People who like to cook at the table, four to six at a time, need an electric table grill with a lid they can see through. They use it indoors, or outdoors in the dry. Meat should brown on one part while its fat runs away from it; eggs and vegetables need a flat part beside it. The lid covers the food, or stands up by itself as a spatter screen. It must stay shut while the grill is carried.

Everything that food or fat touches must go into the sink without tools, and no water may reach a switch. The grill is stored in a kitchen cupboard, flat or on edge. Retailers want a front that looks like metal and stands scouring.

The maker builds small kitchen appliances and assembles them by hand. Its moulding machines inject at 150 MPa at most.

| Target or limit | Value |
|---|---|
| Volume | 60,000 a year |
| Size when shut, without the cord | at most 670 × 430 × 130 mm |
| Mass | at most 6.5 kg |
| Cooking surface | at least 1,000 cm² |
| Supply | 230 V, earthed CEE 7/7 plug, at most 2,500 W |
| Mean surface temperature at the top setting | at least 190 °C |
| Fat held | at least 1 litre |
| Hand force to open or shut the lid | at most 12 N |
| Change of setting under a 30 N tug on the cord | at most 5 K |
| Safety | EN 60335-1 with parts 2-9 and 2-78 |
| Factory cost | at most 32 euros |

---

**What the sink and the cupboard demand**

The cooking surface gets hot, carries mains current and then goes under water. So the switch must come away from it, and whatever stays behind must be sealed. The other hard cases are a lid that stands over hot fat, a cord that gets tugged, and plastics beside a surface at 200 °C or more.

The cupboard settles where the control goes. It stands 68 mm out from the body. At the right end it makes the grill 600 mm long, inside 670. At the front it would make the depth about 450 mm, over the limit of 430, and it would block the lid's handle.

**One hot plate with two surfaces**

A loose plate on a separate heater is easy to wash, but the air gap makes the heater run hotter. I cast the heater into the plate. The plate is die-cast aluminium A380 with a 3 mm floor and a PTFE coat. Iron holds heat well, but the floor alone, 398 × 292 × 3 mm, would weigh 2.5 kg instead of 0.9 kg. That takes the grill from 5.5 to about 7.1 kg, over the limit.

The left half has 12 curved bars, 5 mm above a sunken field, with 36 slots between and beside them. The right half is flat. The heater is a 6.6 mm tube about 1,620 mm long, bent so that it passes beside the slots. At 2,200 W it draws 2,200 / 230 = 9.6 A, and its surface gives off about 6.7 W/cm², which the surrounding metal carries away.

Die casting suits the volume. It asks for draft, even walls and slots that the two die halves can shut off. The probe's hole and the threads are drilled and tapped afterwards.

**Keeping the heat out of the plastics**

The plate hangs from two phenolic handles, which rest in sloping seats of the base. Mica washers 2 mm thick part the handles from the casting. Wedge feet under the handles lead the plate into place. On a table they hold the lowest part, the terminal shroud, about 2 mm clear. The seats' rear ends are upright, so the plate stays in when the grill is stored on its rear edge.

The base is one moulding of flame-retardant PBT-GF30 with 2.5 mm walls. About 8 mm of air separates its front wall from the plate. One moulding serves the cost better than a metal tub with plastic ends. Its floor has no hole, so a spill stays inside. A brushed stainless trim covers the front.

The drawn aluminium tray lies under every slot and under nearly all of the drip edge of the standing lid. It also shields the floor from the heater. Its opening is about 388 × 300 mm at mid-depth and 18 mm deep, which gives about 2 litres.

**A lid that stands without a friction hinge**

Polycarbonate softens at about 145 °C, so the pane is 4 mm toughened glass. It is curved one way at a radius of 520 mm. Over its 289 mm depth the curve rises 20 mm, headroom that a flat pane on the same edges would lose. The glass is bought with its holes drilled before toughening. Silicone cushions keep the rails' screw bosses and the inner strips off it.

A friction hinge would hold the lid at any angle, but it has to be clamped together, so the lid would not lift off for washing. It also needs metal parts. Instead the rear rail carries two flat keys, 6 mm thick, which turn in open pockets of the base. At 72 degrees they drop 18 mm into slots 6.3 mm wide, and the lid stands. Lifted out of the slots, it can also swing on to 100 degrees and lean on two shoulders. When it is shut, a nose on each key lies under a ledge.

The front rail holds a sprung catch, which reaches 2.6 mm under a ledge of the base. The fingers that lift the handle also squeeze the catch.

Both rails are PBT-GF30 and 428 mm long. Gated in the middle they would tend to warp, because the glass fibres would lie in different directions. Each is gated at one end, so the fibres run along it. I estimate about 104 MPa to fill one, inside the machines' 150; the first shots must confirm it.

**The control that pulls out**

A thermostat fixed in the base would need a sensor that the cook handles at every wash. I put the probe, switch, knob and cord in one plug-in control with a phenolic case. Sprung sockets grip 4 mm pins on the plate. Their phosphor bronze may lose some grip in the heat, and a slack socket can overheat or lose the earth. So a stainless steel spring, 0.3 mm thick, backs the jaws of each. I estimate that the spring alone presses each jaw on its pin with about 13 N; the grip has to be tested hot. The earth pin stands 3 mm beyond the live pins, so it connects first and parts last.

A 6 mm copper probe reaches 50 mm into the plate and heats a bimetal strip. The strip lifts one contact blade through a ceramic pin. The other blade follows until it meets the adjusting screw's tip, and the contacts part. The knob turns 270 degrees and moves the screw 0.75 mm. A snap-action switch would part faster, but it adds a formed spring and its adjustment. The slow switch serves the cost, and its contacts are rated 16 A.

A tug on the cord must not bend the line from probe to switch. A stainless carrier, 12 × 2.5 mm, ties the two together over 75 mm. It conducts only about 15 × 30·10⁻⁶ / 0.075 = 0.006 W/K; copper would pass some 25 times as much and warm the switch. A 240 °C thermal fuse sits beside the bimetal in case the contacts weld.

**Making and buying**

Thermoplastics and phenolics are moulded. Sheet parts come from dies, and the earth pin and the adjusting screw are headed, with rolled threads. The heater, glass, bimetal, ceramics, contacts, fuse, lamp, cord and screws are bought.

**Order of assembly**

The plate is cast round the heater, then machined and coated, and gets its earth pin, shroud and handles. The base takes its trim, feet and tray. Rails and strips are screwed to the glass, then the catch goes in. The switch is built as a stack on the carrier and laid into the lower case with the sockets, their springs and the cord; the case is closed and the knob pressed on. Last, the plate, lid and control go onto the base.

**Check against the brief**

- Volume: met in the choice of processes, all of them for series work.
- Size: met, 600 × 386 × 113 mm.
- Mass: met, 5.5 kg.
- Cooking surface: met, 398 × 292 mm, about 1,160 cm².
- Supply: met, 2,200 W, or 2,310 W if the heater comes out 5% strong.
- Surface temperature: to be tested. I expect a mean of 213 to 220 °C.
- Fat: met, about 2 litres to the brim.
- Lid force: missed. Swinging it up from shut takes about 14.5 × 150 / 330 = 6.6 N. But the lid weighs 14.5 N, and that must be lifted out of the slots before it can be shut. With friction I expect up to 24 N, and it can jam if pulled straight up instead of along the lid. That is the price of a hinge that holds firmly and still lifts off. The slots must go, so that the lid stands leaned at 100 degrees and needs no lift; how easily a knock shuts it there, and whether it still drips into the tray, has to be tested.
- Cord tug: to be tested. I expect about 2 K.
- Safety: missed, as the plate can be heated outside the base. The rest, with the sockets' grip in the heat, is to be tested.
- Cost: not costed. The single base moulding, the moulded hinge and the slow switch serve it. Quotes and assembly times must show whether it keeps to 32 euros.
- Washing: plate, tray, lid and base come apart by hand, and the switch leaves with the control. The heater's seals need an immersion test.
- Lid shut when carried: to be tested, also with the grill lifted by the plate's handles, which pull on the catch through the lid.

Some weak spots stay open. The first heating may peak near 270 °C, which is hard on the PTFE, good to about 260 °C; the top mark must come down by at least 10 K, and the expected mean leaves room for it. The upper contact blade has no preload of its own, and as drawn the contacts only just touch; the lower blade needs more bend, to press them together. The bush of the adjusting screw has only 1 mm of brass beside its thread, which must be gauged after pressing in. The loose tray is not earthed; the test house must say if the earthed plate above it is enough. The base's warp is unknown until the first shots, so its mould must leave room to correct it. Its filling pressure must be worked out before the mould is cut, against the machines' 150 MPa.

One more is a fire hazard. Nothing stops the plate from being heated outside the base, where it can start a fire. The control needs a switch that only the base holds closed; its room in the case and its price have to be worked out.

**A stray hot plate and a heavy lid**

The changes for these two aren't yet in the model that follows, nor are the lower top mark and the contact blade's extra bend. All four hold up its release: the control's switch and the blade for safety, the top mark for the PTFE, the lid for the brief's 12 N.

design.py (build123d, millimetres) builds the pieces and their assembly, and ends with product, the parts list, where each made piece names the folder of its shop programs. Its other words: bodies: what moves as one, the first standing still; joins: how the copies of a body hold; joints: a tree, each at 0 in the pose drawn; after: joints that move first; holds_by: the pair that keeps a setting, or hand, or load; lifts_off: kept on by its weight, or free to be pulled out; stops: copies that meet at the end of a range; followers: pushed along until they touch; springs: their two ends; cables: drawn only; order: each copy with the way it comes from, and how far; show: about six seconds of the product at work; comes_out: pulls right out; limbs: a latch, tab or flap that bends as part of its piece; carries: the load of its use; yearly: how many are made in a year; spec: the ratings, loads, sizes and flows of such a product; turn: leaves its place by turning. Part 1 of 2:

FILE: design.py
"""Electric table grill, 230 V 2200 W, with a glass lid and a plug-in thermostat."""
from functools import cache
from math import cos, degrees, radians, sin, tan

from build123d import *


# Base
WALL, DRAFT, SKIRT_Z = 2.5, 1.5, 1.5
ARCH_R, ARCH_Y, HEIGHT = 520, 22, 112.5  # the arch that cheeks, handles and shut lid share
END_X, END_R, REAR_Y = 266, 600, 192
BROW_R, BROW_ANGLE = 12, 23  # where the front rolls over into the arch
POST_ANGLE, POST_Y, POST_Z = 14, 177, 111
TUB_X, TUB_FRONT, TUB_REAR, FLOOR_Z = 216, -155, 176, 21.5  # at the floor
REAR_DECK_Z, BUTTRESS_X, SPRUE_D = 83, 204, 7
LEG_Y, LEG_Z = 100, 18
RECESS_W, RECESS_R, RECESS_Y, EAR_Z = 126, 19, -159, 72
GAP_W, GAP_Z = 70, 44  # the gap between the recess's two ears
SEAT_Y, SEAT_Z, SEAT_SLOPE = 86, 54, 20  # the handles' seats
SEAT_UPRIGHT, SEAT_LEAD = 20, 30  # their rear ends hold the plate when the grill is stored on edge
FEET = [(x, y) for x in (-195, 195) for y in (-135, 155)]
FOOT_D, FOOT_H, FOOT_STEM = 15, 3, 8

# Front trim
TRIM_T, TRIM_X, TRIM_Z, TRIM_LAND = 0.5, 227, 4, 2.5
NOTCH_W, NOTCH_Z, NOTCH_R = RECESS_W + 9, FLOOR_Z - 2, RECESS_R + 3
TAB_W, TAB_L, TAB_R, TAB_ANGLE, TAB_HOOK = 8, 5, 0.5, 100, 2.5
TAB_XS = (-205, -90, 90, 205)

# Grease tray
TRAY_T, TRAY_X, TRAY_Y, TRAY_Z, TRAY_DEPTH = 0.8, -7, 12.5, 23.5, 18  # it reaches under the open lid's edge
TRAY_L, TRAY_W, TRAY_FLANGE, TRAY_R = 414, 326, 9, 24

# Plate
PLATE_T, PLATE_Z, PAN_X, PAN_FRONT, PAN_REAR, PAN_R, PAN_DRAFT = 3, 61, 202, -147, 150.5, 16, 4
RIM_Y, RIM_Z, RIM_R, GATE_Y = 10, 96, 540, PAN_REAR + 1.1
BARS, BAR_X, BAR_PITCH, BAR_R, BAR_W, BAR_Y, BAR_UP = 12, -178, 15.5, 600, 5.6, 134, 2
FIELD_DEPTH, SLOT_W = 3, 8
SLOT_YS = ((-129, -108), (-46, 46), (108, 129))
SHUT_GROOVE = 4  # this groove has no slots
LUG_X, LUG_Y, LUG_W, LUG_Z, LUG_TOP = 230, 70, 16, 84, 88
HEATER_D, AXIS_Z = 6.6, 52  # heater, probe and pins lie at one height
TERMINAL_X, PIN_D, PIN_Y, EARTH_Y, PIN_TIP, PIN_TAPER, PIN_POINT = 203, 4, 19, 11, 231, 3, 2.4
SHEATH_END, BEAD_H, EARTH_THREAD = TERMINAL_X + 2, 6, 8
PROBE_D, PROBE_IN, PROBE_HOLE, PROBE_DEPTH, PROBE_MOUTH, KEEL, FLANGE_T = 6, 50, 6.1, 51, 8, 5, 6
FLAT_WASHER, LOCK_WASHER = 0.8, 0.9  # M4, ISO 7089 and DIN 127
HANDLE_T, SCOOP_X, SCOOP_Y, SCOOP_Z = 3, 242, 78, 92
STAND_X, STAND_YS, STAND_Z, STAND_TIP, STAND_SLOPE = 230, (-50, 50), 35, 5, 17  # the feet on which the lifted plate stands
SHROUD_L, SHROUD_T = 50, 3
SHROUD_SCREW_Y, MICA_D, MICA_T = 38, 11, 2  # mica washers keep shroud and handles off the hot casting

# Lid; a rail's y runs from its screws to the lid's edge, and its z out from the glass
GLASS_T, GLASS_X, FRONT_ANGLE, REAR_ANGLE = 4, 208, -17.5, 11.5
RAIL_X, RAIL_IN, RAIL_OUT, RAIL_TOP, RAIL_LOW = 214, -12, 17, 5.5, -5
RAIL_GATE_X = RAIL_X - 14  # each rail is filled from one end, which keeps it straight
SCREW_XS, BOSS_D, GLASS_HOLE = (-186, 0, 186), 7, 10
STRIP_T, STRIP_L, STRIP_W, STRIP_R, STRIP_Z, EMBOSS = 0.5, 414, 24, 11, -4.2, 1
PAD_L, PAD_W, BEAD_L, BEAD_W, BEAD_Y, STRIP_HOLE = 22, 15, 146, 3, -6, 3.4
PIVOT_Y, PIVOT_Z, KEY_L, KEY_T, KEY_X, PIVOT_X = 143, 76, 20, 6, 229, 234.5
NOSE_R, NOSE_X, LEDGE_X, LEDGE_Y, LEDGE_Z, WIDE_OPEN = 14.5, 223.5, 219.5, PIVOT_Y + 9, PIVOT_Z + 0.8, 100
OPEN, DROP = 72, 18  # the lid stands at this angle when its keys have dropped into their slots
GRIP_X, GRIP_Y, GRIP_Z, COVER_T, COVER_Y = 56, 65, -9.5, 2.5, 32
COVER_SCREWS = [(-48.7, 52), (48.7, 52)]
CATCH_X, CATCH_Y, CATCH_Z, STUB_D, CATCH_SWING = 41, 44, -7.3, 4, 9
HOOK_Y, HOOK_Z, BARB_L = 35.5, -39.9, 6  # the barb reaches 2.6 under its ledge
CATCH_SPRING_Y, CATCH_SPRING_L, CATCH_SPRING_D, CATCH_WIRE = 51, 8.5, 5.5, 0.6

# Control, about the knob's axis and the parting of its case
KNOB_X, CASE_R, CASE_NOSE, CASE_END, CASE_LOW, CASE_TOP = 283, 28, -71, 23, -11, 16
NECK_R, NECK_TOP, DIAL_R, DIAL_H, KNOB_R, KNOB_Z = 13.5, 21.5, 16, 4, 14, 24.5
CORD_D, CORD_ANGLE, SLEEVE_END = 7.2, 76, 87
CASE_SCREWS, CASE_SCREW_Z, LIP_T, LIP_H = [(-24, -14.5), (-24, 14.5), (39, -5)], -3, 1.2, 2
CLAMP_AT, CLAMP_HOLE, CLAMP_Z, SLEEVE_NECK = 17, 8.5, 2.6, 10.4
KNOB_OFF, KNOB_LOW, KNOB_FULL = -105, 45, 165  # off, and about 80 to 230 C round the probe
HUB_D, FIN_T, STOP_T, KNOB_WIRE = 10, 2.5, 2.8, 0.8
LAMP_ANGLE, LAMP_AT, LAMP_D, LAMP_L = 180, 8.9, 4, 10
ROOT_X, PROBE_TAIL, PROBE_BUSH_D, BIMETAL_T, CARRIER_T, CARRIER_W = -54, 12, 9, 0.8, 2.5, 12  # the bimetal's root on the probe
FUSE_Y, FUSE_D, FUSE_L, CLIP_T, CLIP_W, CLIP_END, CLIP_CURL = -9.5, 4, 11, 0.5, 7, 4, 290
SOCKET_T, SOCKET_R, SOCKET_X, SOCKET_L, SOCKET_Z, SOCKET_JAW, SOCKET_TAIL, SOCKET_BACK = 0.4, 0.8, -62, 12, -5.5, 6.8, 6, 0.3  # the last is the thickness of the spring behind the jaws
SOCKET_GAP, SOCKET_YS = PIN_D - 0.55, (-PIN_Y, PIN_Y, EARTH_Y)  # live, neutral, earth
SPINDLE_Z, SPINDLE_THREAD, SPINDLE_PITCH, SPIGOT_D, COLLAR_Z, COLLAR_T, SPINDLE_TOP = 10, 6, 1, 5.4, 18.5, 1.5, 25.5

# Switch, about the knob's axis; its x runs from the stack toward the probe
STACK_X, STACK_HOLE, CONTACT_X, CONTACT_D, CONTACT_H, CONTACT_HOLE, PUSHER_X = -21, 3.2, 15, 5, 1.2, 2.6, 26
BUSH_H, BUSH_D, WASHER_H, CERAMIC_D, CERAMIC_HOLE, TIP_L = 6, 5.5, 3, 2.5, 2.6, 10
LOWER_T, UPPER_T, BLADE_W, BLADE_ROOT, BLADE_FLAT, BLADE_RISE, BRACKET_T = 0.4, 0.7, 10, STACK_X - 6, 16.5, 1.35, 2.5
HEAD_ROOM, TIP_ROOM = 1.1, 0.6  # recesses in the case's walls at the ends of the stack's screw
LUG_T, STACK_WASHER, STACK_COLLAR, NUT_HOLE, NUT_D, NUT_L, NUT_FLANGE = 0.5, 0.8, 0.5, 8, 8.09, 6, 1
TERMINAL_W, TERMINAL_Y, BRACKET_W, BRACKET_R, BRACKET_END, WING_L, WING_Y, PILLAR_Y = 4.8, 11, 13, 3, 6.6, 17, 18.5, 12.5

PROBE_FLAT = 0.4 * PROBE_D
BIMETAL_Z = PROBE_FLAT - PROBE_D / 2
CLIP_Z = BIMETAL_Z + BIMETAL_T
FUSE_Z = CLIP_Z + CLIP_T + FUSE_D / 2
CARRIER_Z = -PROBE_D / 2 - CARRIER_T
LOWER_Z = CARRIER_Z + CARRIER_T + BUSH_H
UPPER_Z = LOWER_Z + LOWER_T + WASHER_H
BRACKET_Z = UPPER_Z + UPPER_T + WASHER_H
BRACKET_TOP = BRACKET_Z + BRACKET_T
PILLAR_SCREW_Z = BRACKET_Z - 5.2
LUG_UNDER = CARRIER_Z - LUG_T
KNOB_SPRING_L = COLLAR_Z - BRACKET_TOP - NUT_FLANGE
SHROUD_X = TERMINAL_X + MICA_T
SHROUD_GRIP = SHROUD_T + FLAT_WASHER + LOCK_WASHER
FIN_ANGLE = LAMP_ANGLE + 180 - (KNOB_OFF + KNOB_FULL) / 2
PAD_Z = STRIP_Z - EMBOSS
PROBE_TIP = TERMINAL_X - PROBE_IN - KNOB_X
LOW = (Align.CENTER, Align.CENTER, Align.MIN)
HIGH = (Align.CENTER, Align.CENTER, Align.MAX)


def slope(angle):
    return tan(radians(angle))


def polar(r, angle):
    return Vector(r * cos(radians(angle)), r * sin(radians(angle)))


def on_arch(angle, r=ARCH_R):
    """(y, z) at an angle from the crown, toward the rear."""
    return Vector(ARCH_Y, HEIGHT - ARCH_R) + polar(r, 90 - angle)


def on_glass(angle):
    return Pos(0, ARCH_Y, HEIGHT - ARCH_R) * Rot(-angle, 0, 0) * Pos(0, 0, ARCH_R)


FRONT_RAIL = on_glass(FRONT_ANGLE) * Rot(0, 0, 180)
REAR_RAIL = on_glass(REAR_ANGLE)
BROW = on_arch(-BROW_ANGLE, ARCH_R - BROW_R) + polar(BROW_R, 180 - DRAFT)
FRONT_Y = BROW.X - BROW.Y * slope(DRAFT)
TRIM_FACE = (BROW.Y - TRIM_Z) / cos(radians(DRAFT))
TRIM_TURN = 90 - DRAFT - BROW_ANGLE
TRIM_START = Vector(FRONT_Y + TRIM_Z * slope(DRAFT) - TRIM_T / 2, TRIM_Z)
TAB_LOW = radians(180) * (TAB_R + TRIM_T / 2) + WALL - 2 * TAB_R + TAB_HOOK
KINK_X = BLADE_ROOT + BLADE_FLAT
TIP_Z = LOWER_Z + LOWER_T + (CERAMIC_D / 2 - KINK_X) * slope(BLADE_RISE)
CORD_AXIS = Pos(CASE_END, 0, 0) * Rot(0, 0, CORD_ANGLE)
SHROUD_Y, SHROUD_LOW, SHROUD_TOP = CASE_R + 0.5, AXIS_Z + CASE_LOW - 0.4, AXIS_Z + CASE_TOP + 0.4
LEANING = Pos(0, PIVOT_Y, PIVOT_Z) * Rot(-WIDE_OPEN, 0, 0) * Pos(0, -PIVOT_Y, -PIVOT_Z)
BUTTRESS = (LEANING * REAR_RAIL * Pos(0, RAIL_IN + 1.66, RAIL_TOP - 1.5)).position + Vector(0, 1.5, 0)  # where the rear rail's rounded edge leans


def seen(frame, y, z):
    """The point (y, z) of the shut grill, as (y, z) of a rail."""
    p = (frame.inverse() * Pos(0, y, z)).position
    return Vector(p.Y, p.Z)


def drafted(outline, z0, z1, draft=1):
    """A prism that narrows from z0 toward z1."""
    solid = Solid.extrude_taper(outline.face(), (0, 0, abs(z1 - z0)), draft)
    return Pos(0, 0, z0) * (solid if z1 > z0 else solid.mirror(Plane.XY))


def oblong(x0, x1, y0, y1, r=0, rear_r=None):
    with BuildSketch() as s:
        with Locations(((x0 + x1) / 2, (y0 + y1) / 2)):
            Rectangle(abs(x1 - x0), abs(y1 - y0))
        for end, radius in ((0, r), (-1, r if rear_r is None else rear_r)):
            if radius:
                fillet(s.vertices().group_by(Axis.Y)[end], radius)
    return s.sketch


def block(x0, x1, y0, y1, z0, z1, r=0, draft=1):
    return drafted(oblong(x0, x1, y0, y1, r), z0, z1, draft)


def peg(x, y, z0, z1, d, draft=1):
    """A round boss or core that narrows from z0 toward z1."""
    h = abs(z1 - z0)
    return Solid.make_cone(d / 2, d / 2 - h * slope(draft), h, Plane((x, y, z0), z_dir=(0, 0, z1 - z0)))


def rod(x0, x1, y, z, d):
    return Solid.make_cylinder(d / 2, x1 - x0, Plane((x0, y, z), z_dir=(1, 0, 0)))


def pin(x0, x1, y, z):
    """A contact pin with its tapered point."""
    return rod(x0, x1 - PIN_TAPER, y, z, PIN_D) + Solid.make_cone(PIN_D / 2, PIN_POINT / 2, PIN_TAPER, Plane((x1 - PIN_TAPER, y, z), z_dir=(1, 0, 0)))


def across(x0, x1, *points, r=0, low=True):
    """A (y, z) outline run along x; r rounds its lowest or its highest corners."""
    with BuildPart() as p:
        with BuildSketch(Plane.YZ.offset(x0)) as s:
            Polygon(*points, align=None)
            if r:
                fillet(s.vertices().group_by(Axis.Y)[0 if low else -1], r)
        extrude(amount=x1 - x0, dir=(1, 0, 0))
    return p.part


def trough(x0, x1, half, z0, z1, lean, r=0):
    """A notch along x, from its bottom at z0 to its wider mouth at z1."""
    wide = half + abs(z1 - z0) * slope(lean)
    return across(x0, x1, (-half, z0), (half, z0), (wide, z1), (-wide, z1), r=r, low=z1 > z0)


def strip(start, heading, t, *steps):
    """The section of bent sheet, along its middle: straights, and bends as (angle, inside radius)."""
    with BuildSketch() as s:
        with BuildLine():
            at, way = Vector(start), polar(1, heading)
            for step in steps:
                edge = JernArc(at, way, step[1] + t / 2, step[0]) if isinstance(step, tuple) else Line(at, at + way * step)
                at, way = edge @ 1, edge % 1
        trace(line_width=t)
    return s.sketch


def both(shape):
    return [shape, shape.mirror(Plane.YZ)]


@cache
def hull(w=0):
    """The grill's outer body, w under its skin."""
    with BuildPart() as p:
        with BuildSketch(Plane.YZ) as side:
            with BuildLine():
                brow = JernArc(BROW, polar(1, 90 - DRAFT), BROW_R, -TRIM_TURN)
                arch = RadiusArc(brow @ 1, on_arch(POST_ANGLE), ARCH_R)
                Polyline(arch @ 1, (POST_Y, POST_Z), (REAR_Y - POST_Z * slope(DRAFT), POST_Z), (REAR_Y + 10 * slope(DRAFT), -10), (FRONT_Y - 10 * slope(DRAFT), -10), BROW)
            make_face()
            fillet(side.vertices().sort_by_distance(arch @ 1)[0], 8)
            fillet(side.vertices().group_by(Axis.Y)[-1], 5)
            if w:
                offset(amount=-w)
        extrude(amount=END_X + 10, both=True)
        for s in (-1, 1):
            with Locations(Pos(s * (END_X - END_R), 0, -20) * Rot(0, 0, 90)):
                Cone(END_R - w + 20 * slope(DRAFT), END_R - w - 120 * slope(DRAFT), 140, align=LOW, mode=Mode.INTERSECT)
        if not w:
            ends = p.faces().filter_by(GeomType.CONE)
            fillet([e for f in ends for e in f.edges() if e.center().Z > 0], 3)
        split(bisect_by=Plane.XY.offset(SKIRT_Z - w))
    return p.part


def recess(w=0):
    """The front recess, w beyond its skin; it narrows toward its back wall."""
    with BuildPart() as p:
        with BuildSketch() as mouth:
            Trapezoid(RECESS_W + 2 * w + 10, 100, 88, align=HIGH[1:], rotation=180)
            fillet(mouth.vertices().group_by(Axis.Y)[0], RECESS_R + w)
        add(Pos(0, FRONT_Y - 2, FLOOR_Z - 0.5 - w) * Rot(90, 0, 0) * drafted(mouth.sketch, 0, -45, 4))
        back = RECESS_Y + w
        add(across(-90, 90, (-200, 0), (back - 0.2, 0), (back + 0.5, EAR_Z - w), (-150, EAR_Z - w), (-149, 125), (-200, 125)), mode=Mode.INTERSECT)
    return p.part


def keyhole(w=0):
    """A key turns in the round pocket and drops upright into the slot. Its nose swings in the pocket's wide inner part, and its pin runs in the slot's outer part."""
    half, front = KEY_T / 2 + 0.15 + w, KEY_L / 2 + 0.25 + w
    with BuildPart() as p:
        for r, end in ((NOSE_R + 0.6 + w, NOSE_X), (front, KEY_X)):
            with BuildSketch(Plane.YZ):
                Circle(r)
                Polygon((-r, 0), (r, 0), (r + 0.7, 40), (-r - 0.7, 40), align=None)
                if r > front:  # the nose swings only below and behind the pivot
                    Polygon((-front + 0.35, -20), (30, -20), (30, 40), (-front - 0.7, 40), align=None, mode=Mode.INTERSECT)
            add(extrude(amount=end + 5 + w, mode=Mode.PRIVATE) & block(TUB_X - 5, end + 2.2 + w, -30, 30, 45, -40))
        for low, end in ((NOSE_R + 0.6, NOSE_X), (KEY_L / 2, PIVOT_X)):
            add(trough(TUB_X - 5, end + 5 + w, half, -DROP - low - w, 40, 0.5) & block(TUB_X - 5, end + 2.6 + w, -30, 30, 45, -45))
    return Pos(0, PIVOT_Y, PIVOT_Z) * p.part


def under_ledge():
    """The room under the ledge that holds a nose of the shut lid down."""
    return block(LEDGE_X - 0.4, NOSE_X + 2, LEDGE_Y - 0.4, PIVOT_Y + NOSE_R + 1.2, LEDGE_Z - 0.4 / slope(1), LEDGE_Z)


def seat(gap=0):
    """The room of the right handle."""
    y, low, knee, top = SEAT_Y + gap, SEAT_Z - max(gap, 0), SEAT_Z + SEAT_UPRIGHT, 125
    return across(TUB_X - 5, END_X + 5, (-y, low), (y, low), (y + 1, knee), (y + 1 + (top - knee) * slope(SEAT_LEAD), top), (-y - (top - low) * slope(SEAT_SLOPE), top))


@cache
def base_body(w=0):
    """The base as a solid, w under its skin."""
    up = 100 * slope(1) + w
    with BuildPart() as p:
        add(hull(w))
        tub = oblong(-TUB_X - up, TUB_X + up, TUB_FRONT - up, TUB_REAR + up, 19 + w, 4 + w)
        add(drafted(tub, FLOOR_Z + 100, FLOOR_Z - w), mode=Mode.SUBTRACT)
        buttress = block(BUTTRESS_X + w, END_X, BUTTRESS.Y - 20 * slope(1) + w, REAR_Y + 30, BUTTRESS.Z - 20, BUTTRESS.Z + 3 - w)  # a shoulder of the post: the wide-open lid leans on its upright face
        add(block(-TUB_X - up, TUB_X + up, PIVOT_Y, REAR_Y + 20, FLOOR_Z + 100, REAR_DECK_Z - w) - both(buttress), mode=Mode.SUBTRACT)
        add([recess(w), *both(seat(w)), *both(keyhole(w))], mode=Mode.SUBTRACT)
        add(trough(TUB_X - 5, END_X + 5, SHROUD_Y + SHROUD_T + 1 + w, SHROUD_LOW - SHROUD_T - 1 - w, 60, 2, 4 + w), mode=Mode.SUBTRACT)  # props the shroud
        if not w:
            deck = p.faces().filter_by(GeomType.CYLINDER).filter_by_position(Axis.Y, FRONT_Y, -SEAT_Y)
            edges = [e for f in (*deck, p.faces().sort_by(Axis.Y)[0]) for e in f.edges()]
            rim = ShapeList(e for e in edges if edges.count(e) == 1).filter_by_position(Axis.X, -TUB_X - 2, TUB_X + 2).filter_by_position(Axis.Z, LEG_Z, HEIGHT)
            fillet(rim, 1.2)  # round the opening and the recess
            add(Rot(0, 0, 90) * trough(RECESS_Y - 3, TUB_FRONT + 3, GAP_W / 2, GAP_Z, 80, 2, 10), mode=Mode.SUBTRACT)
            add(block(-CATCH_X - 5.5, CATCH_X + 5.5, TUB_FRONT - 2, TUB_FRONT + 3.3, FLOOR_Z, GAP_Z))  # shuts the catch's pocket off from the tub
            add(both(block(LEDGE_X, NOSE_X + 3, LEDGE_Y, PIVOT_Y + NOSE_R + 2, LEDGE_Z, LEDGE_Z + 4) + under_ledge()))
            add([block(x - 1, x + 1, TRAY_Y - 135, TRAY_Y + 135, FLOOR_Z, TRAY_Z) for x in (-150, -50, 50, 150)])  # the tray lies on these ribs
            add([block(TRAY_X + TRAY_L / 2 + 0.7, TUB_X + 1, y - 1, y + 1, FLOOR_Z, TRAY_Z + TRAY_DEPTH + 2, draft=0.5) for y in (-100, 100)])
    return p.part


def make_base():
    hook = (FRONT_RAIL * Pos(0, HOOK_Y, HOOK_Z + 0.4)).position
    tab = on_arch(-BROW_ANGLE) + polar(TRIM_LAND + TAB_R, BROW_ANGLE)
    with BuildPart() as p:
        add(base_body())
        add([base_body(WALL), *both(under_ledge())], mode=Mode.SUBTRACT)
        add(peg(0, 0, FLOOR_Z - WALL, SKIRT_Z, SPRUE_D, 1.5))  # the clipped sprue props the floor
        half = STAND_TIP / 2 + (SEAT_Z - STAND_Z) * slope(STAND_SLOPE) + 1.4  # the hot plate grows by 1 at each end
        add([block(x - half, x + half, y - 9, y + 9, SEAT_Z - WALL, SEAT_Z) for x in (-STAND_X, STAND_X) for y in STAND_YS], mode=Mode.SUBTRACT)
        for x, y in FEET:
            add(peg(x, y, FLOOR_Z - WALL, FOOT_H, FOOT_STEM + 4.5))
            add(peg(x, y, FOOT_H, FLOOR_Z - WALL, FOOT_STEM, 0.5), mode=Mode.SUBTRACT)
        add(trough(-END_X - 5, END_X + 5, LEG_Y - 7, LEG_Z, 0, 22, 8) - Solid.make_box(2 * TUB_X, 400, 50, Plane((-TUB_X, -200, -5))), mode=Mode.SUBTRACT)
        ledge = across(-50, 50, (hook.Y - 5, 0), (hook.Y + 5, 0), (hook.Y + 5, hook.Z + 5 * slope(27.5)), (hook.Y - 5, hook.Z - 5 * slope(27.5)))
        add(ledge & block(-CATCH_X - 3, CATCH_X + 3, RECESS_Y - 3, TUB_FRONT + 0.8, FLOOR_Z - 5, GAP_Z), mode=Mode.SUBTRACT)  # the catch hooks into this pocket, which is open at its foot
        for x in TAB_XS:
            add(block(x - TAB_W / 2 - 0.5, x + TAB_W / 2 + 0.5, tab.X - 0.15, tab.X + 1.45, tab.Y - 4, tab.Y + 2), mode=Mode.SUBTRACT)
            add(block(x - TAB_W / 2 - 0.5, x + TAB_W / 2 + 0.5, FRONT_Y - 1, FRONT_Y + 5, 0, TRIM_Z - TAB_R), mode=Mode.SUBTRACT)
    return p.part

def make_trim(bent_over=True):
    face = (TRIM_FACE, (-TRIM_TURN, BROW_R), TRIM_LAND)
    hook = ((90, TAB_R), WALL - 2 * TAB_R, (90, TAB_R), TAB_HOOK) if bent_over else (TAB_LOW,)
    with BuildPart() as p:
        with BuildSketch(Plane.YZ):
            add(strip(TRIM_START, 90 - DRAFT, TRIM_T, *face))
        extrude(amount=TRIM_X, both=True)
        with BuildSketch(Plane.XZ):
            with Locations((0, NOTCH_Z + 60)):
                RectangleRounded(NOTCH_W, 120, NOTCH_R)
        extrude(amount=200, mode=Mode.SUBTRACT)
        with BuildSketch(*[Plane.YZ.offset(x) for x in TAB_XS]):
            add(strip(TRIM_START, 90 - DRAFT, TRIM_T, *face, (-TAB_ANGLE, TAB_R), TAB_L))
            add(strip(TRIM_START, 270 - DRAFT, TRIM_T, *hook))
        extrude(amount=TAB_W / 2, both=True)
    return p.part

def make_foot():
    with BuildPart() as p:
        Cylinder(FOOT_D / 2, FOOT_H, align=LOW)
        fillet(p.edges().group_by(Axis.Z)[0], 1)
        add(peg(0, 0, FOOT_H, FOOT_H + 8, FOOT_STEM + 0.1, 0.5))
        add([peg(0, 0, FOOT_H + z, FOOT_H + z + 2, FOOT_STEM + 0.6, 10) for z in (2.5, 5.5)])  # barbs
    return p.part


@cache
def tray_form(t):
    """What lies under the tray's lower face (t = 0) or under its upper face (t = TRAY_T)."""
    x, y = TRAY_L / 2 - TRAY_FLANGE - t * slope(35), TRAY_W / 2 - TRAY_FLANGE - t * slope(35)
    with BuildPart() as p:
        with Locations((0, 0, TRAY_DEPTH + t)):
            Box(TRAY_L + 80, TRAY_W + 80, 40 + t, align=HIGH)
        add(block(-x, x, -y, y, TRAY_DEPTH + t, t, TRAY_R - t * slope(35), 20), mode=Mode.SUBTRACT)
        fillet(p.faces().filter_by(Plane.XY).sort_by(Axis.Z)[1].edges(), 6 - t)
        fillet(p.faces().sort_by(Axis.Z)[-1].inner_wires()[0].edges(), 4 + t)
    return p.part


def make_tray():
    with BuildPart() as p:
        with BuildSketch(Plane.XY.offset(-1)):
            RectangleRounded(TRAY_L, TRAY_W, TRAY_R + TRAY_FLANGE)
        extrude(amount=TRAY_DEPTH + 5)
        add(tray_form(TRAY_T), mode=Mode.INTERSECT)
        add(tray_form(0), mode=Mode.SUBTRACT)
    return p.part


def heater_path(end):
    """An M: along the probe, round the griddle's end, doubled under the grate and across the griddle's middle."""
    half = [(end, PIN_Y), (140, PIN_Y), (140, 54), (175, 54), (175, 98), (-182, 98), (-182, 57), (40, 57)]
    with BuildLine(Plane.XY.offset(AXIS_Z)) as path:
        FilletPolyline(*half, *[(x, -y) for x, y in half[::-1]], radius=16)
    return path.wire()


def make_heater():
    with BuildPart() as p:
        with BuildSketch(Plane((SHEATH_END, PIN_Y, AXIS_Z), z_dir=(1, 0, 0))):
            Circle(HEATER_D / 2)
        sweep(path=heater_path(SHEATH_END))
        add([pin(SHEATH_END, PIN_TIP, y, AXIS_Z) for y in (-PIN_Y, PIN_Y)])
    return p.part


def under_rim():
    return Solid.make_cylinder(RIM_R, 600, Plane((-300, RIM_Y, RIM_Z - RIM_R), x_dir=(0, 0, -1), z_dir=(1, 0, 0)))


def pan(w):
    """The pan's body, w under its outer skin."""
    flare = 45 * slope(PAN_DRAFT) - w
    with BuildPart() as p:
        add(block(-PAN_X - flare, PAN_X + flare, PAN_FRONT - flare, PAN_REAR + flare, PLATE_Z + 42, PLATE_Z - PLATE_T + w, PAN_R + flare, PAN_DRAFT))
        fillet(p.edges().group_by(Axis.Z)[0], 7 - w)
    return p.part


def bow(half, z0, z1, lean, r=0):
    """A section that narrows from z0 toward z1, run along a bar's curve."""
    narrow = half - abs(z1 - z0) * slope(lean)
    with BuildPart() as p:
        with BuildSketch(Plane.XZ) as s:
            with Locations((-BAR_R, 0)):
                Polygon((-half, z0), (half, z0), (narrow, z1), (-narrow, z1), align=None)
            if r:
                fillet(s.vertices().group_by(Axis.Y)[-1], r)
        revolve(axis=Axis.Z, revolution_arc=30)
    return Pos(BAR_R, 0, 0) * Rot(0, 0, -15) * p.part


def field(w):
    """The sunken field of the grate, w beyond its skin."""
    out, low = w + 1, PLATE_Z - FIELD_DEPTH - w
    left, right = BAR_X - BAR_PITCH + BAR_W / 2 - out, BAR_X + BARS * BAR_PITCH - BAR_W / 2 + out
    with BuildSketch() as plan:
        add(oblong(left - 5, right + 30, 2 - BAR_Y - out, BAR_Y - 2 + out))
        for x, mode in ((left, Mode.INTERSECT), (right, Mode.SUBTRACT)):
            with Locations((x + BAR_R, 0)):
                Circle(BAR_R, mode=mode)
    return drafted(plan.sketch, low + 4, low, 15)


def terminal_face(x0, x1):
    return trough(x0, x1, SHROUD_SCREW_Y + MICA_D / 2, AXIS_Z - KEEL, PLATE_Z + 11, 2, 3)


@cache
def plate_body():
    """The casting as its lower die forms it."""
    top, keel = PLATE_Z - PLATE_T + 1, AXIS_Z - KEEL
    with BuildPart() as p:
        add([pan(0), field(PLATE_T)])
        with BuildSketch(Plane.YZ.offset(TERMINAL_X - 3)):  # the heater's channel
            Polygon((PIN_Y - 6, top), (PIN_Y - 5, AXIS_Z - 2), (PIN_Y + 5, AXIS_Z - 2), (PIN_Y + 6, top), align=None)
        sweep(path=heater_path(TERMINAL_X - 3))
        add(terminal_face(TERMINAL_X - FLANGE_T - 1, TERMINAL_X) & block(TERMINAL_X - FLANGE_T - 0.5, 220, -60, 60, PLATE_Z + 13, keel, draft=2))
        add(trough(TERMINAL_X - PROBE_DEPTH - 5, TERMINAL_X - 3, KEEL - 0.2, keel, top, 2, 3.5) & block(TERMINAL_X - PROBE_DEPTH - 4.5, 220, -40, 40, top, keel, draft=2))
        for y in (-LUG_Y, LUG_Y):
            add(both(block(PAN_X, LUG_X + 7, y - LUG_W / 2, y + LUG_W / 2, RIM_Z, LUG_Z, 1.5, 3)))
        add(under_rim(), mode=Mode.INTERSECT)
        split(bisect_by=Plane.XZ.offset(-GATE_Y))  # a land for the gate
    return p.part


@cache
def plate_casting():
    floor, crest = PLATE_Z - FIELD_DEPTH, PLATE_Z + BAR_UP
    bar = bow(BAR_W / 2, floor, crest, 5, 1.4) & trough(-50, 50, BAR_Y - 6, crest, floor, 60)
    slots = [bow(SLOT_W / 2, floor + 0.2, floor - 4, 5) & block(-50, 50, y0, y1, floor + 1, floor - 5, draft=5) for y0, y1 in SLOT_YS]
    with BuildPart() as p:
        add(plate_body())
        add([pan(PLATE_T), field(0)], mode=Mode.SUBTRACT)
        with Locations(*[(BAR_X + k * BAR_PITCH, 0) for k in range(BARS)]):
            add(bar)
        with Locations(*[(BAR_X + (k - 0.5) * BAR_PITCH, 0) for k in range(BARS + 1) if k != SHUT_GROOVE]):
            add(slots, mode=Mode.SUBTRACT)
        for y in (-LUG_Y, LUG_Y):
            add(both(block(LUG_X - 8, LUG_X + 15, y - LUG_W, y + LUG_W, RIM_Z, LUG_TOP, draft=5) + peg(LUG_X, y, LUG_TOP, LUG_Z - 1, 5, 3)), mode=Mode.SUBTRACT)
        add(make_heater(), mode=Mode.SUBTRACT)
    return p.part


TAPPED_YS = (-SHROUD_SCREW_Y, EARTH_Y, SHROUD_SCREW_Y)


def make_plate():
    point = Solid.make_cone(PROBE_HOLE / 2, 0, PROBE_HOLE / 2 / slope(59), Plane((TERMINAL_X - PROBE_DEPTH, 0, AXIS_Z), z_dir=(-1, 0, 0)))
    mouth = Solid.make_cone(PROBE_MOUTH / 2, 0, PROBE_MOUTH / 2, Plane((TERMINAL_X, 0, AXIS_Z), z_dir=(-1, 0, 0)))
    with BuildPart() as p:
        add(plate_casting())
        add([rod(TERMINAL_X - PROBE_DEPTH, TERMINAL_X, 0, AXIS_Z, PROBE_HOLE), point, mouth], mode=Mode.SUBTRACT)
        add([rod(TERMINAL_X - FLANGE_T - 1, TERMINAL_X, y, AXIS_Z, 4) for y in TAPPED_YS], mode=Mode.SUBTRACT)  # M4
    return p.part


@cache
def cheek(w=0):
    """The body of the right cheek, w under its skin."""
    with BuildPart() as p:
        add(hull(w) & block(TUB_X + 1 + w, END_X + 20, -108, 108, SEAT_Z - 10, 125))
        if not w:
            fillet(p.faces().sort_by(Axis.X)[0].edges().sort_by(Axis.Z)[-1], 1.2)
    return p.part


def make_handle(right):
    with BuildPart() as p:
        add(cheek())
        add(cheek(HANDLE_T), mode=Mode.SUBTRACT)
        scoop = block(SCOOP_X - 4, END_X + 20, -SCOOP_Y - 4, SCOOP_Y + 4, 115, SEAT_Z, 13) - block(SCOOP_X - 0.6, END_X + 30, -SCOOP_Y - 0.6, SCOOP_Y + 0.6, SEAT_Z, 115, 10)
        add(scoop & hull(1))
        for y in (-LUG_Y, LUG_Y):
            add(peg(LUG_X, y, 115, LUG_TOP + MICA_T, MICA_D) & hull(1))
            add(block(TUB_X - 5, TUB_X + 8, y - LUG_W / 2 - 2, y + LUG_W / 2 + 2, SEAT_Z - 1, RIM_Z) & Pos(0, 0, 1.5) * under_rim(), mode=Mode.SUBTRACT)
            add(peg(LUG_X, y, LUG_TOP + MICA_T, LUG_Z + 17, 3.75, 0.5), mode=Mode.SUBTRACT)
        ribs = [block(TUB_X + 2, SCOOP_X - 1.5, y - 3, y + 3, 115, STAND_Z, draft=0.7) for y in STAND_YS]
        add([rib & hull(1) for rib in ribs])
        add(seat(-0.4), mode=Mode.INTERSECT)
        wedge = Pos(STAND_X, 0, 0) * Rot(0, 0, 90) * trough(-SEAT_Y, SEAT_Y, STAND_TIP / 2, STAND_Z, SEAT_Z, STAND_SLOPE, 2)
        add([rib & wedge for rib in ribs])  # the ribs end in feet, which lead the plate into its seats
        with BuildSketch(Plane.YZ.offset(SCOOP_X + 11)):  # the fingers hook under this arch
            with BuildLine():
                arch = ThreePointArc((3 - SCOOP_Y, SEAT_Z - 1), (0, SCOOP_Z), (SCOOP_Y - 3, SEAT_Z - 1))
                Line(arch @ 0, arch @ 1)
            make_face()
        extrude(amount=20, dir=(1, 0, 0), mode=Mode.SUBTRACT)
        if right:
            add(trough(TUB_X - 5, SCOOP_X + 5, SHROUD_Y + SHROUD_T + 1, SHROUD_TOP + SHROUD_T + 1.2, SEAT_Z - 1, 2, 8), mode=Mode.SUBTRACT)
    return p.part if right else p.part.mirror(Plane.YZ)


def make_shroud():
    """Its z runs from the back wall to the mouth."""
    low, roof, flare = SHROUD_LOW - AXIS_Z, SHROUD_TOP - AXIS_Z, (SHROUD_L - SHROUD_T) * slope(0.6)
    with BuildPart() as p:
        for out, z0, z1, mode in ((SHROUD_T + flare, 0, SHROUD_L, Mode.ADD), (flare, SHROUD_L, SHROUD_T, Mode.SUBTRACT)):
            add(block(-SHROUD_Y - out, SHROUD_Y + out, low - out, roof + out, z0, z1, 5 + out, 0.6), mode=mode)
        add(both(block(SHROUD_Y + 1, SHROUD_SCREW_Y + 6.5, -7, 7, 0, SHROUD_T, 2) - peg(SHROUD_SCREW_Y, 0, SHROUD_T, 0, 4.6)))
        add([block(x - 6, x + 6, roof - 5, roof + 1, SHROUD_T, KNOB_X + CASE_NOSE - SHROUD_X) for x in (2 - PIN_Y, PIN_Y - 2)])  # stops for the control
        add(block(-PIN_Y - 5, PIN_Y + 5, -5, 5, SHROUD_T, 0, 4.5), mode=Mode.SUBTRACT)  # leaves air round pins and probe
    return p.part


EARTH_PIN_L = PIN_TIP + 3 - TERMINAL_X - LOCK_WASHER  # its tip stands 3 beyond the live pins, and makes first


def make_earth_pin():
    with BuildPart() as p:
        add(Rot(0, -90, 0) * pin(-EARTH_THREAD, EARTH_PIN_L, 0, 0))  # M4 below the collar
        with BuildSketch():
            RegularPolygon(3, 6, major_radius=False)
        extrude(amount=2.5)
    return p.part


def make_pane():
    past = degrees(13 / ARCH_R)
    with BuildPart() as p:
        with BuildSketch(Plane.XZ):
            with Locations((0, ARCH_R - GLASS_T / 2)):
                Rectangle(2 * GLASS_X, GLASS_T)
        revolve(axis=Axis.X, revolution_arc=REAR_ANGLE - FRONT_ANGLE + 2 * past)
        fillet(p.edges().filter_by(lambda e: e.length < 2 * GLASS_T).sort_by(Axis.Y)[:2], 14)
        for turn in (past, REAR_ANGLE - FRONT_ANGLE + past):
            with Locations(*[Rot(turn, 0, 0) * Pos(x, 0, ARCH_R) for x in SCREW_XS]):
                Cylinder(GLASS_HOLE / 2, 20, mode=Mode.SUBTRACT)
    return Pos(0, ARCH_Y, HEIGHT - ARCH_R) * Rot(-REAR_ANGLE - past, 0, 0) * p.part


@cache
def rail_body(front):
    """A rail as a solid, with the lid's handle on the front one."""
    with BuildSketch() as plan:
        add(oblong(-RAIL_X, RAIL_X, RAIL_IN, RAIL_OUT, 2, 19 if front else 3))
        if front:
            add(oblong(1 - GRIP_X, GRIP_X - 1, 0, RAIL_OUT + 8))
            fillet(plan.vertices().sort_by_distance((0, RAIL_OUT, 0))[:2], 7)
    with BuildPart() as p:
        add(drafted(plan.sketch, RAIL_LOW, RAIL_TOP))
        fillet(p.edges().group_by(Axis.Z)[-1], 1.5)
        if front:
            add(grip(0))
    return p.part


def grip(w):
    with BuildPart() as p:
        with BuildSketch(Plane.YZ) as side:
            Polygon((0, -20), (GRIP_Y + 0.6, -20), (GRIP_Y, -5), (GRIP_Y - 13, RAIL_TOP), (0, RAIL_TOP), align=None)
            fillet(side.vertices().filter_by(lambda v: v.X > 1 and v.Y > -10), 7)
            if w:
                offset(amount=-w)
        extrude(amount=GRIP_X + 1, both=True)
        add(block(w - GRIP_X, GRIP_X - w, RAIL_OUT - 4 + 4 * bool(w), GRIP_Y + 10, GRIP_Z - w, RAIL_TOP + 1, draft=2), mode=Mode.INTERSECT)
        if not w:
            fillet(p.edges().filter_by(lambda e: abs(e.center().X) > GRIP_X - 1 and e.center().Y > RAIL_OUT and e.center().Z > GRIP_Z + 0.1), 1.5)
    return p.part


def rail(front):
    """The channel that lies over an edge of the glass, with bosses through its holes."""
    ceiling = RAIL_TOP - WALL
    with BuildPart() as p:
        add(rail_body(front))
        add(drafted(oblong(WALL - RAIL_X, RAIL_X - WALL, RAIL_IN + WALL, RAIL_OUT - WALL, 0, 16.5 if front else 0), RAIL_LOW, ceiling), mode=Mode.SUBTRACT)
        add(block(-RAIL_X - 1, RAIL_X + 1, RAIL_IN - 1, RAIL_IN + WALL + 0.5, RAIL_LOW - 1, -0.08), mode=Mode.SUBTRACT)
        for x in SCREW_XS:
            add(peg(x, 0, ceiling, PAD_Z, BOSS_D))
            add([block(x + s - 0.8, x + s + 0.8, RAIL_IN + 1, RAIL_OUT - 1.5, ceiling, 0) for s in (-7, 7)])  # the glass lies on these ribs
            add(peg(x, 0, PAD_Z, RAIL_TOP - 1.2, 2.45, 0.5), mode=Mode.SUBTRACT)
    return p.part


def make_front_rail():
    land = [seen(FRONT_RAIL, y, EAR_Z) for y in (TUB_FRONT - 0.5, RECESS_Y - 1)]  # the shut lid rests here
    with BuildPart() as p:
        add(rail(True))
        add(grip(WALL), mode=Mode.SUBTRACT)
        add(across(-GRIP_X - 1, GRIP_X + 1, (0, RAIL_LOW), (0, -12), (land[1].X + 0.3, -12), land[1], land[0], (land[0].X - 1, RAIL_LOW)), mode=Mode.SUBTRACT)
        add(both(block(CATCH_X + 0.5, CATCH_X + 3.2, COVER_Y, GRIP_Y, RAIL_TOP, GRIP_Z, draft=0.5) & grip(1)))
        add([(peg(x, y, RAIL_TOP, GRIP_Z, 6.2, 0.5) + block(x - 6, x + 6, y - 2.1, y + 2.1, RAIL_TOP, GRIP_Z, draft=0.5)) & grip(1) for x, y in COVER_SCREWS])
        add([peg(x, y, GRIP_Z, GRIP_Z + 9, 2.45, 0.5) for x, y in COVER_SCREWS], mode=Mode.SUBTRACT)
        add(Pos(0, CATCH_Y, 0) * trough(-CATCH_X - 4, CATCH_X + 4, STUB_D / 2 + 0.15, CATCH_Z + STUB_D / 2 + 0.2, GRIP_Z - 1, 1, 2), mode=Mode.SUBTRACT)
        top = CATCH_Z + CATCH_SPRING_L
        add([peg(0, CATCH_SPRING_Y, RAIL_TOP, top, 7.5) & grip(1), peg(0, CATCH_SPRING_Y, top, top - 3, 3.8)])
    return p.part


def ear_slab(x1):
    """From the inner face of the right ear out to x1."""
    return block(RAIL_X - 4.7, x1, -60, 60, RAIL_TOP - 1.5, -45, draft=0.6)


def make_rear_rail():
    pivot = seen(REAR_RAIL, PIVOT_Y, PIVOT_Z)
    with BuildSketch() as key:
        Circle(KEY_L / 2)
        Rectangle(KEY_T, 2 * KEY_L, mode=Mode.INTERSECT)
    with BuildSketch() as nose:  # the shut lid can't lift off, as this lies under a ledge
        Circle(NOSE_R)
        Rectangle(KEY_T, NOSE_R, align=HIGH[1:], mode=Mode.INTERSECT)
        add(key.sketch)
    with BuildPart() as ear:
        with BuildSketch(Plane.YZ.offset(RAIL_X - 5)):
            tangents = [pivot + polar(KEY_L / 2 + 1.5, angle) for angle in (25, 220)]
            Polygon((RAIL_IN + 1.5, RAIL_TOP), (RAIL_IN + 1.5, 0), (RAIL_IN + 3.5, 0), (RAIL_IN + 3.6, RAIL_LOW), tangents[1], tangents[0], (RAIL_OUT - 1.5, RAIL_LOW), (RAIL_OUT - 1.5, RAIL_TOP), align=None)
            with Locations(pivot):
                Circle(KEY_L / 2 + 1.5)
        extrude(amount=6, dir=(1, 0, 0))
        add(ear_slab(RAIL_X - 0.9), mode=Mode.INTERSECT)
        with Locations(Pos(0, pivot.X, pivot.Y) * Rot(REAR_ANGLE + OPEN, 0, 0) * Location(Plane.YZ)):
            add([drafted(nose.sketch, RAIL_X - 5, NOSE_X, 0.5), drafted(key.sketch, RAIL_X - 5, KEY_X, 0.5), peg(0, 0, KEY_X, PIVOT_X, KEY_T - 0.4, 0.5)])
        add(ear_slab(PIVOT_X + 5), mode=Mode.INTERSECT)
    with BuildPart() as p:
        add([rail(False), *both(ear.part)])
    return p.part


BEAD_XS = [(a + b) / 2 for a, b in zip(SCREW_XS, SCREW_XS[1:])]
STRIP_FORMS = [(x, 0, PAD_L, PAD_W, 5) for x in SCREW_XS] + [(x, BEAD_Y, BEAD_L, BEAD_W, 1.4) for x in BEAD_XS]


def make_strip():
    with BuildPart() as p:
        with BuildSketch():
            add(oblong(-STRIP_L / 2, STRIP_L / 2, -STRIP_W / 2, STRIP_W / 2, 1, STRIP_R))
        extrude(amount=-STRIP_T)
        for z, mode in ((-STRIP_T, Mode.ADD), (0, Mode.SUBTRACT)):
            add([block(x - l / 2 - EMBOSS, x + l / 2 + EMBOSS, y - w / 2 - EMBOSS, y + w / 2 + EMBOSS, z, z - EMBOSS, r + EMBOSS, 45) for x, y, l, w, r in STRIP_FORMS], mode=mode)
        with Locations(*[(x, 0) for x in SCREW_XS]):
            Cylinder(STRIP_HOLE / 2, 10, mode=Mode.SUBTRACT)
    return p.part


def make_cushion():
    with BuildPart() as p:
        Cylinder(7, 1.6, align=LOW)  # squeezed to 1.2
        Cylinder(GLASS_HOLE / 2, 4.9, align=LOW)
        Hole(BOSS_D / 2)
    return p.part


def make_cover():
    with BuildPart() as p:
        add(block(-GRIP_X, GRIP_X, COVER_Y, GRIP_Y + 0.2, 0, -COVER_T, 1.5, 3))
        add(block(-CATCH_X - 0.7, CATCH_X + 0.7, COVER_Y - 5, GRIP_Y - 7.8, -COVER_T, 0, draft=3), mode=Mode.SUBTRACT)
        add([peg(x, y, -COVER_T, 0, 3.4) for x, y in COVER_SCREWS], mode=Mode.SUBTRACT)
    return p.part


BARB = Vector(HOOK_Y - CATCH_Y, HOOK_Z - CATCH_Z)


def catch_slab():
    return block(-CATCH_X, CATCH_X, -40, 20, 0, BARB.Y - 8, draft=0.6)


def make_catch():
    """A bell crank about its stubs: the paddle in front, the hooked tongue below."""
    low, bottom, back, arm = GRIP_Z - CATCH_Z, BARB.Y - 6.5, BARB.X + BARB_L, CATCH_SPRING_Y - CATCH_Y
    with BuildPart() as p:
        add(across(-CATCH_X - 1, CATCH_X + 1, (back + 0.4, 0), (14.5, 0), (14.4, low), (11.6, low), (11.5, low - 2.5), (9.2, low - 2.5), (9.1, low), (back + 3, low),
                   (back + 2.4, bottom), (back, bottom), (BARB.X + 0.05, BARB.Y - 1), BARB, (back, BARB.Y - BARB_L * slope(12))))
        add(both(block(CATCH_X - 2.4, CATCH_X + 1, back + 1, back + 5, low, bottom, draft=0.6)))
        add(catch_slab(), mode=Mode.INTERSECT)
        add(rod(-CATCH_X - 3.2, CATCH_X + 3.2, 0, 0, STUB_D))
        add(peg(0, arm, 0, (CATCH_SPRING_L - 3 - (arm + 1.8) * sin(radians(CATCH_SWING))) / cos(radians(CATCH_SWING)), 3.8))  # spigot and stop
    return p.part

@cache
def case_body(top, w=0):
    """One half of the control's case as a solid, w under its skin."""
    high, r = (CASE_TOP - w, 12 - w) if top else (CASE_LOW + w, 7 - w)
    with BuildPart() as p:
        with BuildSketch(Plane.YZ.offset(CASE_END)) as half:
            Polygon((0, 0), (w - CASE_R, 0), (w - CASE_R + abs(high) * slope(2), high), (0, high), align=None)
            fillet(half.vertices().group_by(Axis.Y)[-1 if top else 0].sort_by(Axis.X)[0], r)
        revolve(axis=Axis((CASE_END, 0, 0), (0, 0, 1)), revolution_arc=180)
        extrude(p.faces().sort_by(Axis.X)[0], CASE_END - CASE_NOSE)
        add(block(CASE_NOSE + w, 70, -40, 40, 0, 2 * high), mode=Mode.INTERSECT)
        if top and not w:
            add(peg(0, 0, CASE_TOP, NECK_TOP, 2 * NECK_R, 2) - peg(0, 0, NECK_TOP, CASE_TOP, 2 * NECK_R - 4.4, 2))
            for end, s in ((KNOB_OFF, -1), (KNOB_FULL, 1)):  # stops for the knob's fin
                add(Rot(0, 0, FIN_ANGLE + end) * block(7, NECK_R - 1, s * (FIN_T / 2 - 0.07), s * (FIN_T / 2 + STOP_T), CASE_TOP, NECK_TOP, draft=0.5))
            add(block(DIAL_R + 3, DIAL_R + 10, -1.2, 1.2, CASE_TOP, CASE_TOP + 0.6, 1, 10))  # the index mark
        if not top and w < WALL:
            add([peg(x, y, CASE_LOW - 1, CASE_SCREW_Z, 6.6) for x, y in CASE_SCREWS], mode=Mode.SUBTRACT)
    return p.part

def case_lip(play=0):
    """The lip that overlaps the case's seam along its sides and round its end."""
    def outline(w):
        with BuildSketch() as s:
            with Locations((CASE_END - 60, 0)):
                SlotCenterToCenter(120, 2 * (CASE_R - w))
        return s.sketch
    ring = drafted(outline(WALL - LIP_T - play), 0, LIP_H + 2 * play) - drafted(outline(WALL + 5 * play - LIP_H * slope(2)), LIP_H + 2 * play, 0, 2)
    return ring & block(CASE_NOSE + WALL + 0.3 - 3 * play, 70, -40, 40, 0, 5)


def case_shell(top, *inside):
    """A half of the case with its inner features, notched for probe, pins and cord."""
    with BuildPart() as p:
        add(case_body(top))
        add(case_body(top, WALL), mode=Mode.SUBTRACT)
        add([feature & case_body(top, 1) for feature in inside])
        add([rod(CASE_NOSE - 1, CASE_NOSE + 3.4, y, 0, d) for y, d in (*[(y, PIN_D + 1) for y in SOCKET_YS], (0, PROBE_BUSH_D + 0.1))], mode=Mode.SUBTRACT)
        add(CORD_AXIS * rod(CASE_R - 6, CASE_R + 1, 0, 0, SLEEVE_NECK - 0.5), mode=Mode.SUBTRACT)  # the halves squeeze the sleeve's neck
    return p.part


SOCKET_SIDES = ((-CASE_R, 4.3 - PIN_Y), (EARTH_Y - 4.3, CASE_R))  # the sockets' seats leave air round the probe


def pillar_bores():
    return [peg(0, y, CASE_LOW - 1, PILLAR_SCREW_Z, 6.8) for y in (-PILLAR_Y, PILLAR_Y)]


def make_lower_case():
    with BuildPart() as p:
        add(case_shell(
            False, *[block(CASE_NOSE, SOCKET_X + SOCKET_L + 3, y0, y1, CASE_LOW, -3.2) for y0, y1 in SOCKET_SIDES], *[peg(x, y, CASE_LOW, 0, 10.5) for x, y in CASE_SCREWS],
            CORD_AXIS * block(CLAMP_AT - 1.5, CLAMP_AT + 1.5, -CLAMP_HOLE, CLAMP_HOLE, CASE_LOW, -3.4)))
        add(case_lip() - CORD_AXIS * block(CASE_R - 8, CASE_R + 1, -8, 8, 5, 0))
        for y in (-CLAMP_HOLE, CLAMP_HOLE):
            add(CORD_AXIS * peg(CLAMP_AT, y, CASE_LOW + 1.5, CLAMP_Z, 7.4))
            add(CORD_AXIS * peg(CLAMP_AT, y, CLAMP_Z, CLAMP_Z - 8, 2.55, 0.5), mode=Mode.SUBTRACT)
        for y in (-PILLAR_Y, PILLAR_Y):  # the bracket stands on these pillars, which back it when the knob is pressed on
            add(peg(0, y, CASE_LOW + 1.5, BRACKET_Z, 11) - peg(0, y, BRACKET_Z, PILLAR_SCREW_Z, 3.5))
        half = SOCKET_GAP / 2 + SOCKET_T + SOCKET_BACK + 0.35
        add([block(SOCKET_X - 0.15, SOCKET_X + SOCKET_L + 0.15, y - half, y + half, -3, SOCKET_Z - SOCKET_BACK) for y in SOCKET_YS], mode=Mode.SUBTRACT)
        add([*pillar_bores(), peg(-STACK_X, 0, CASE_LOW + WALL, CASE_LOW + WALL - HEAD_ROOM, 7), *[peg(x, y, 0, CASE_SCREW_Z, 3.4) for x, y in CASE_SCREWS]], mode=Mode.SUBTRACT)
    return p.part


def make_upper_case():
    jaws = SOCKET_Z + SOCKET_T + SOCKET_R + SOCKET_JAW + 0.1
    with BuildPart() as p:
        add(case_shell(True, *[block(SOCKET_X + 4, SOCKET_X + 7, y0, y1, CASE_TOP, jaws) for y0, y1 in SOCKET_SIDES], *[peg(x, y, CASE_TOP, 0, 7.5) for x, y in CASE_SCREWS]))
        add([case_lip(0.1), peg(0, 0, CASE_TOP - WALL, CASE_TOP, HUB_D + 1), *[peg(x, y, 0, 11, 2.55, 0.5) for x, y in CASE_SCREWS]], mode=Mode.SUBTRACT)
        add(peg(-STACK_X, 0, CASE_TOP - WALL, CASE_TOP - WALL + TIP_ROOM, 5), mode=Mode.SUBTRACT)
        with Locations(polar(LAMP_AT, LAMP_ANGLE)):
            Cylinder(LAMP_D / 2 + 0.05, CASE_TOP, align=LOW, mode=Mode.SUBTRACT)
    return p.part


def make_knob():
    seat_z = COLLAR_Z + COLLAR_T
    with BuildPart() as p:
        add(peg(0, 0, KNOB_Z, KNOB_Z + WALL, 2 * KNOB_R, 3))
        add(Rot(0, 0, -KNOB_OFF) * block(4.5 - KNOB_R, KNOB_R - 1.5, -2.2, 2.2, KNOB_Z + WALL, KNOB_Z + 6, 1.8, 5))
        fillet(p.edges().group_by(Axis.Z)[-1], 1)
        with Locations((0, 0, KNOB_Z + WALL)):
            with PolarLocations(KNOB_R - 2, 5, -KNOB_FULL, KNOB_FULL - KNOB_LOW, endpoint=True):  # the five heat marks; at off, the bar points to the index
                Box(4, 1, 0.8, mode=Mode.SUBTRACT)
        add(peg(0, 0, KNOB_Z, seat_z, HUB_D, 0.5))
        with Locations(Rot(0, 0, FIN_ANGLE)):  # the fin that meets the stops
            add([block(r, NECK_R - 3, -FIN_T / 2, FIN_T / 2, KNOB_Z, z, draft=0.5) for r, z in ((3, seat_z), (HUB_D / 2 + 1, CASE_TOP + 2))])
        with Locations((0, 0, seat_z)):
            Cylinder(SPIGOT_D / 2 - 0.025, SPINDLE_TOP + 0.3 - seat_z, align=LOW, mode=Mode.SUBTRACT)  # the screw's knurl bites into this bore
    return p.part


def make_light_ring():
    with BuildPart() as p:
        add(peg(0, 0, -DIAL_H, 0, 2 * DIAL_R, 3))
        fillet(p.edges().group_by(Axis.Z)[-1], 1)
        add(peg(0, 0, -DIAL_H, -2, 2 * NECK_R + 1, 3), mode=Mode.SUBTRACT)
        Hole(HUB_D / 2 + 0.05, 5)
        with Locations(Rot(0, 0, FIN_ANGLE) * Pos(NECK_R / 2 - 0.3, 0)):
            Box(NECK_R - 5, FIN_T + 0.2, 10, mode=Mode.SUBTRACT)
    return p.part


def make_sleeve():
    """The cord's bend relief, along z from the centre of the case's round end."""
    neck, bore = SLEEVE_NECK / 2, CORD_D / 2
    with BuildPart() as p:
        with BuildSketch(Plane.XZ):
            Polygon((bore, CASE_R - 6), (6.4, CASE_R - 6), (6.4, CASE_R - 3.6), (neck, CASE_R - 3.6), (neck, CASE_R + 0.1), (6.4, CASE_R + 0.1),
                    (5, SLEEVE_END - 14), (6, SLEEVE_END - 11), (5.8, SLEEVE_END - 1), (4.8, SLEEVE_END), (bore, SLEEVE_END), align=None)
        revolve(axis=Axis.Z)
    return p.part


def make_cord_clamp():
    with BuildPart() as p:
        add(block(-3.5, 3.5, -CLAMP_HOLE - 3.5, CLAMP_HOLE + 3.5, 0, 3, 3, 2))
        add([peg(0, y, 3, 0, 3.4) for y in (-CLAMP_HOLE, CLAMP_HOLE)], mode=Mode.SUBTRACT)
    return p.part


def make_probe():
    """Its flat tail ends just inside the case's nose, so that the bimetal follows the plate closely."""
    end = ROOT_X + PROBE_TAIL / 2
    with BuildPart() as p:
        add(rod(PROBE_TIP, end - PROBE_TAIL - 1.2 * PROBE_D, 0, 0, PROBE_D))
        chamfer(p.edges().group_by(Axis.X)[0], 1)
        with BuildSketch(Plane.YZ.offset(end - PROBE_TAIL - 1.2 * PROBE_D)):
            Circle(PROBE_D / 2)
        with BuildSketch(Plane.YZ.offset(end - PROBE_TAIL)):
            with Locations((0, BIMETAL_Z - PROBE_FLAT / 2)):
                Rectangle(1.96 * PROBE_D, PROBE_FLAT)
        loft()
        extrude(p.faces().sort_by(Axis.X)[-1], PROBE_TAIL)
        with Locations((ROOT_X, 0)):
            Hole(STACK_HOLE / 2)
    return p.part


def flat(outline, t, *holes):
    """A flat piece of strip, with holes (x, d) on its middle line."""
    with BuildPart() as p:
        extrude(outline, t)
        for x, d in holes:
            with Locations((x, 0)):
                Hole(d / 2)
    return p.part


def make_bimetal():
    return flat(oblong(ROOT_X - 5, 3 - PUSHER_X, -BLADE_W / 2, BLADE_W / 2, 1), BIMETAL_T, (ROOT_X, STACK_HOLE), (-PUSHER_X, CERAMIC_HOLE))


CARRIER_ENDS = (ROOT_X - 6, -BLADE_ROOT)
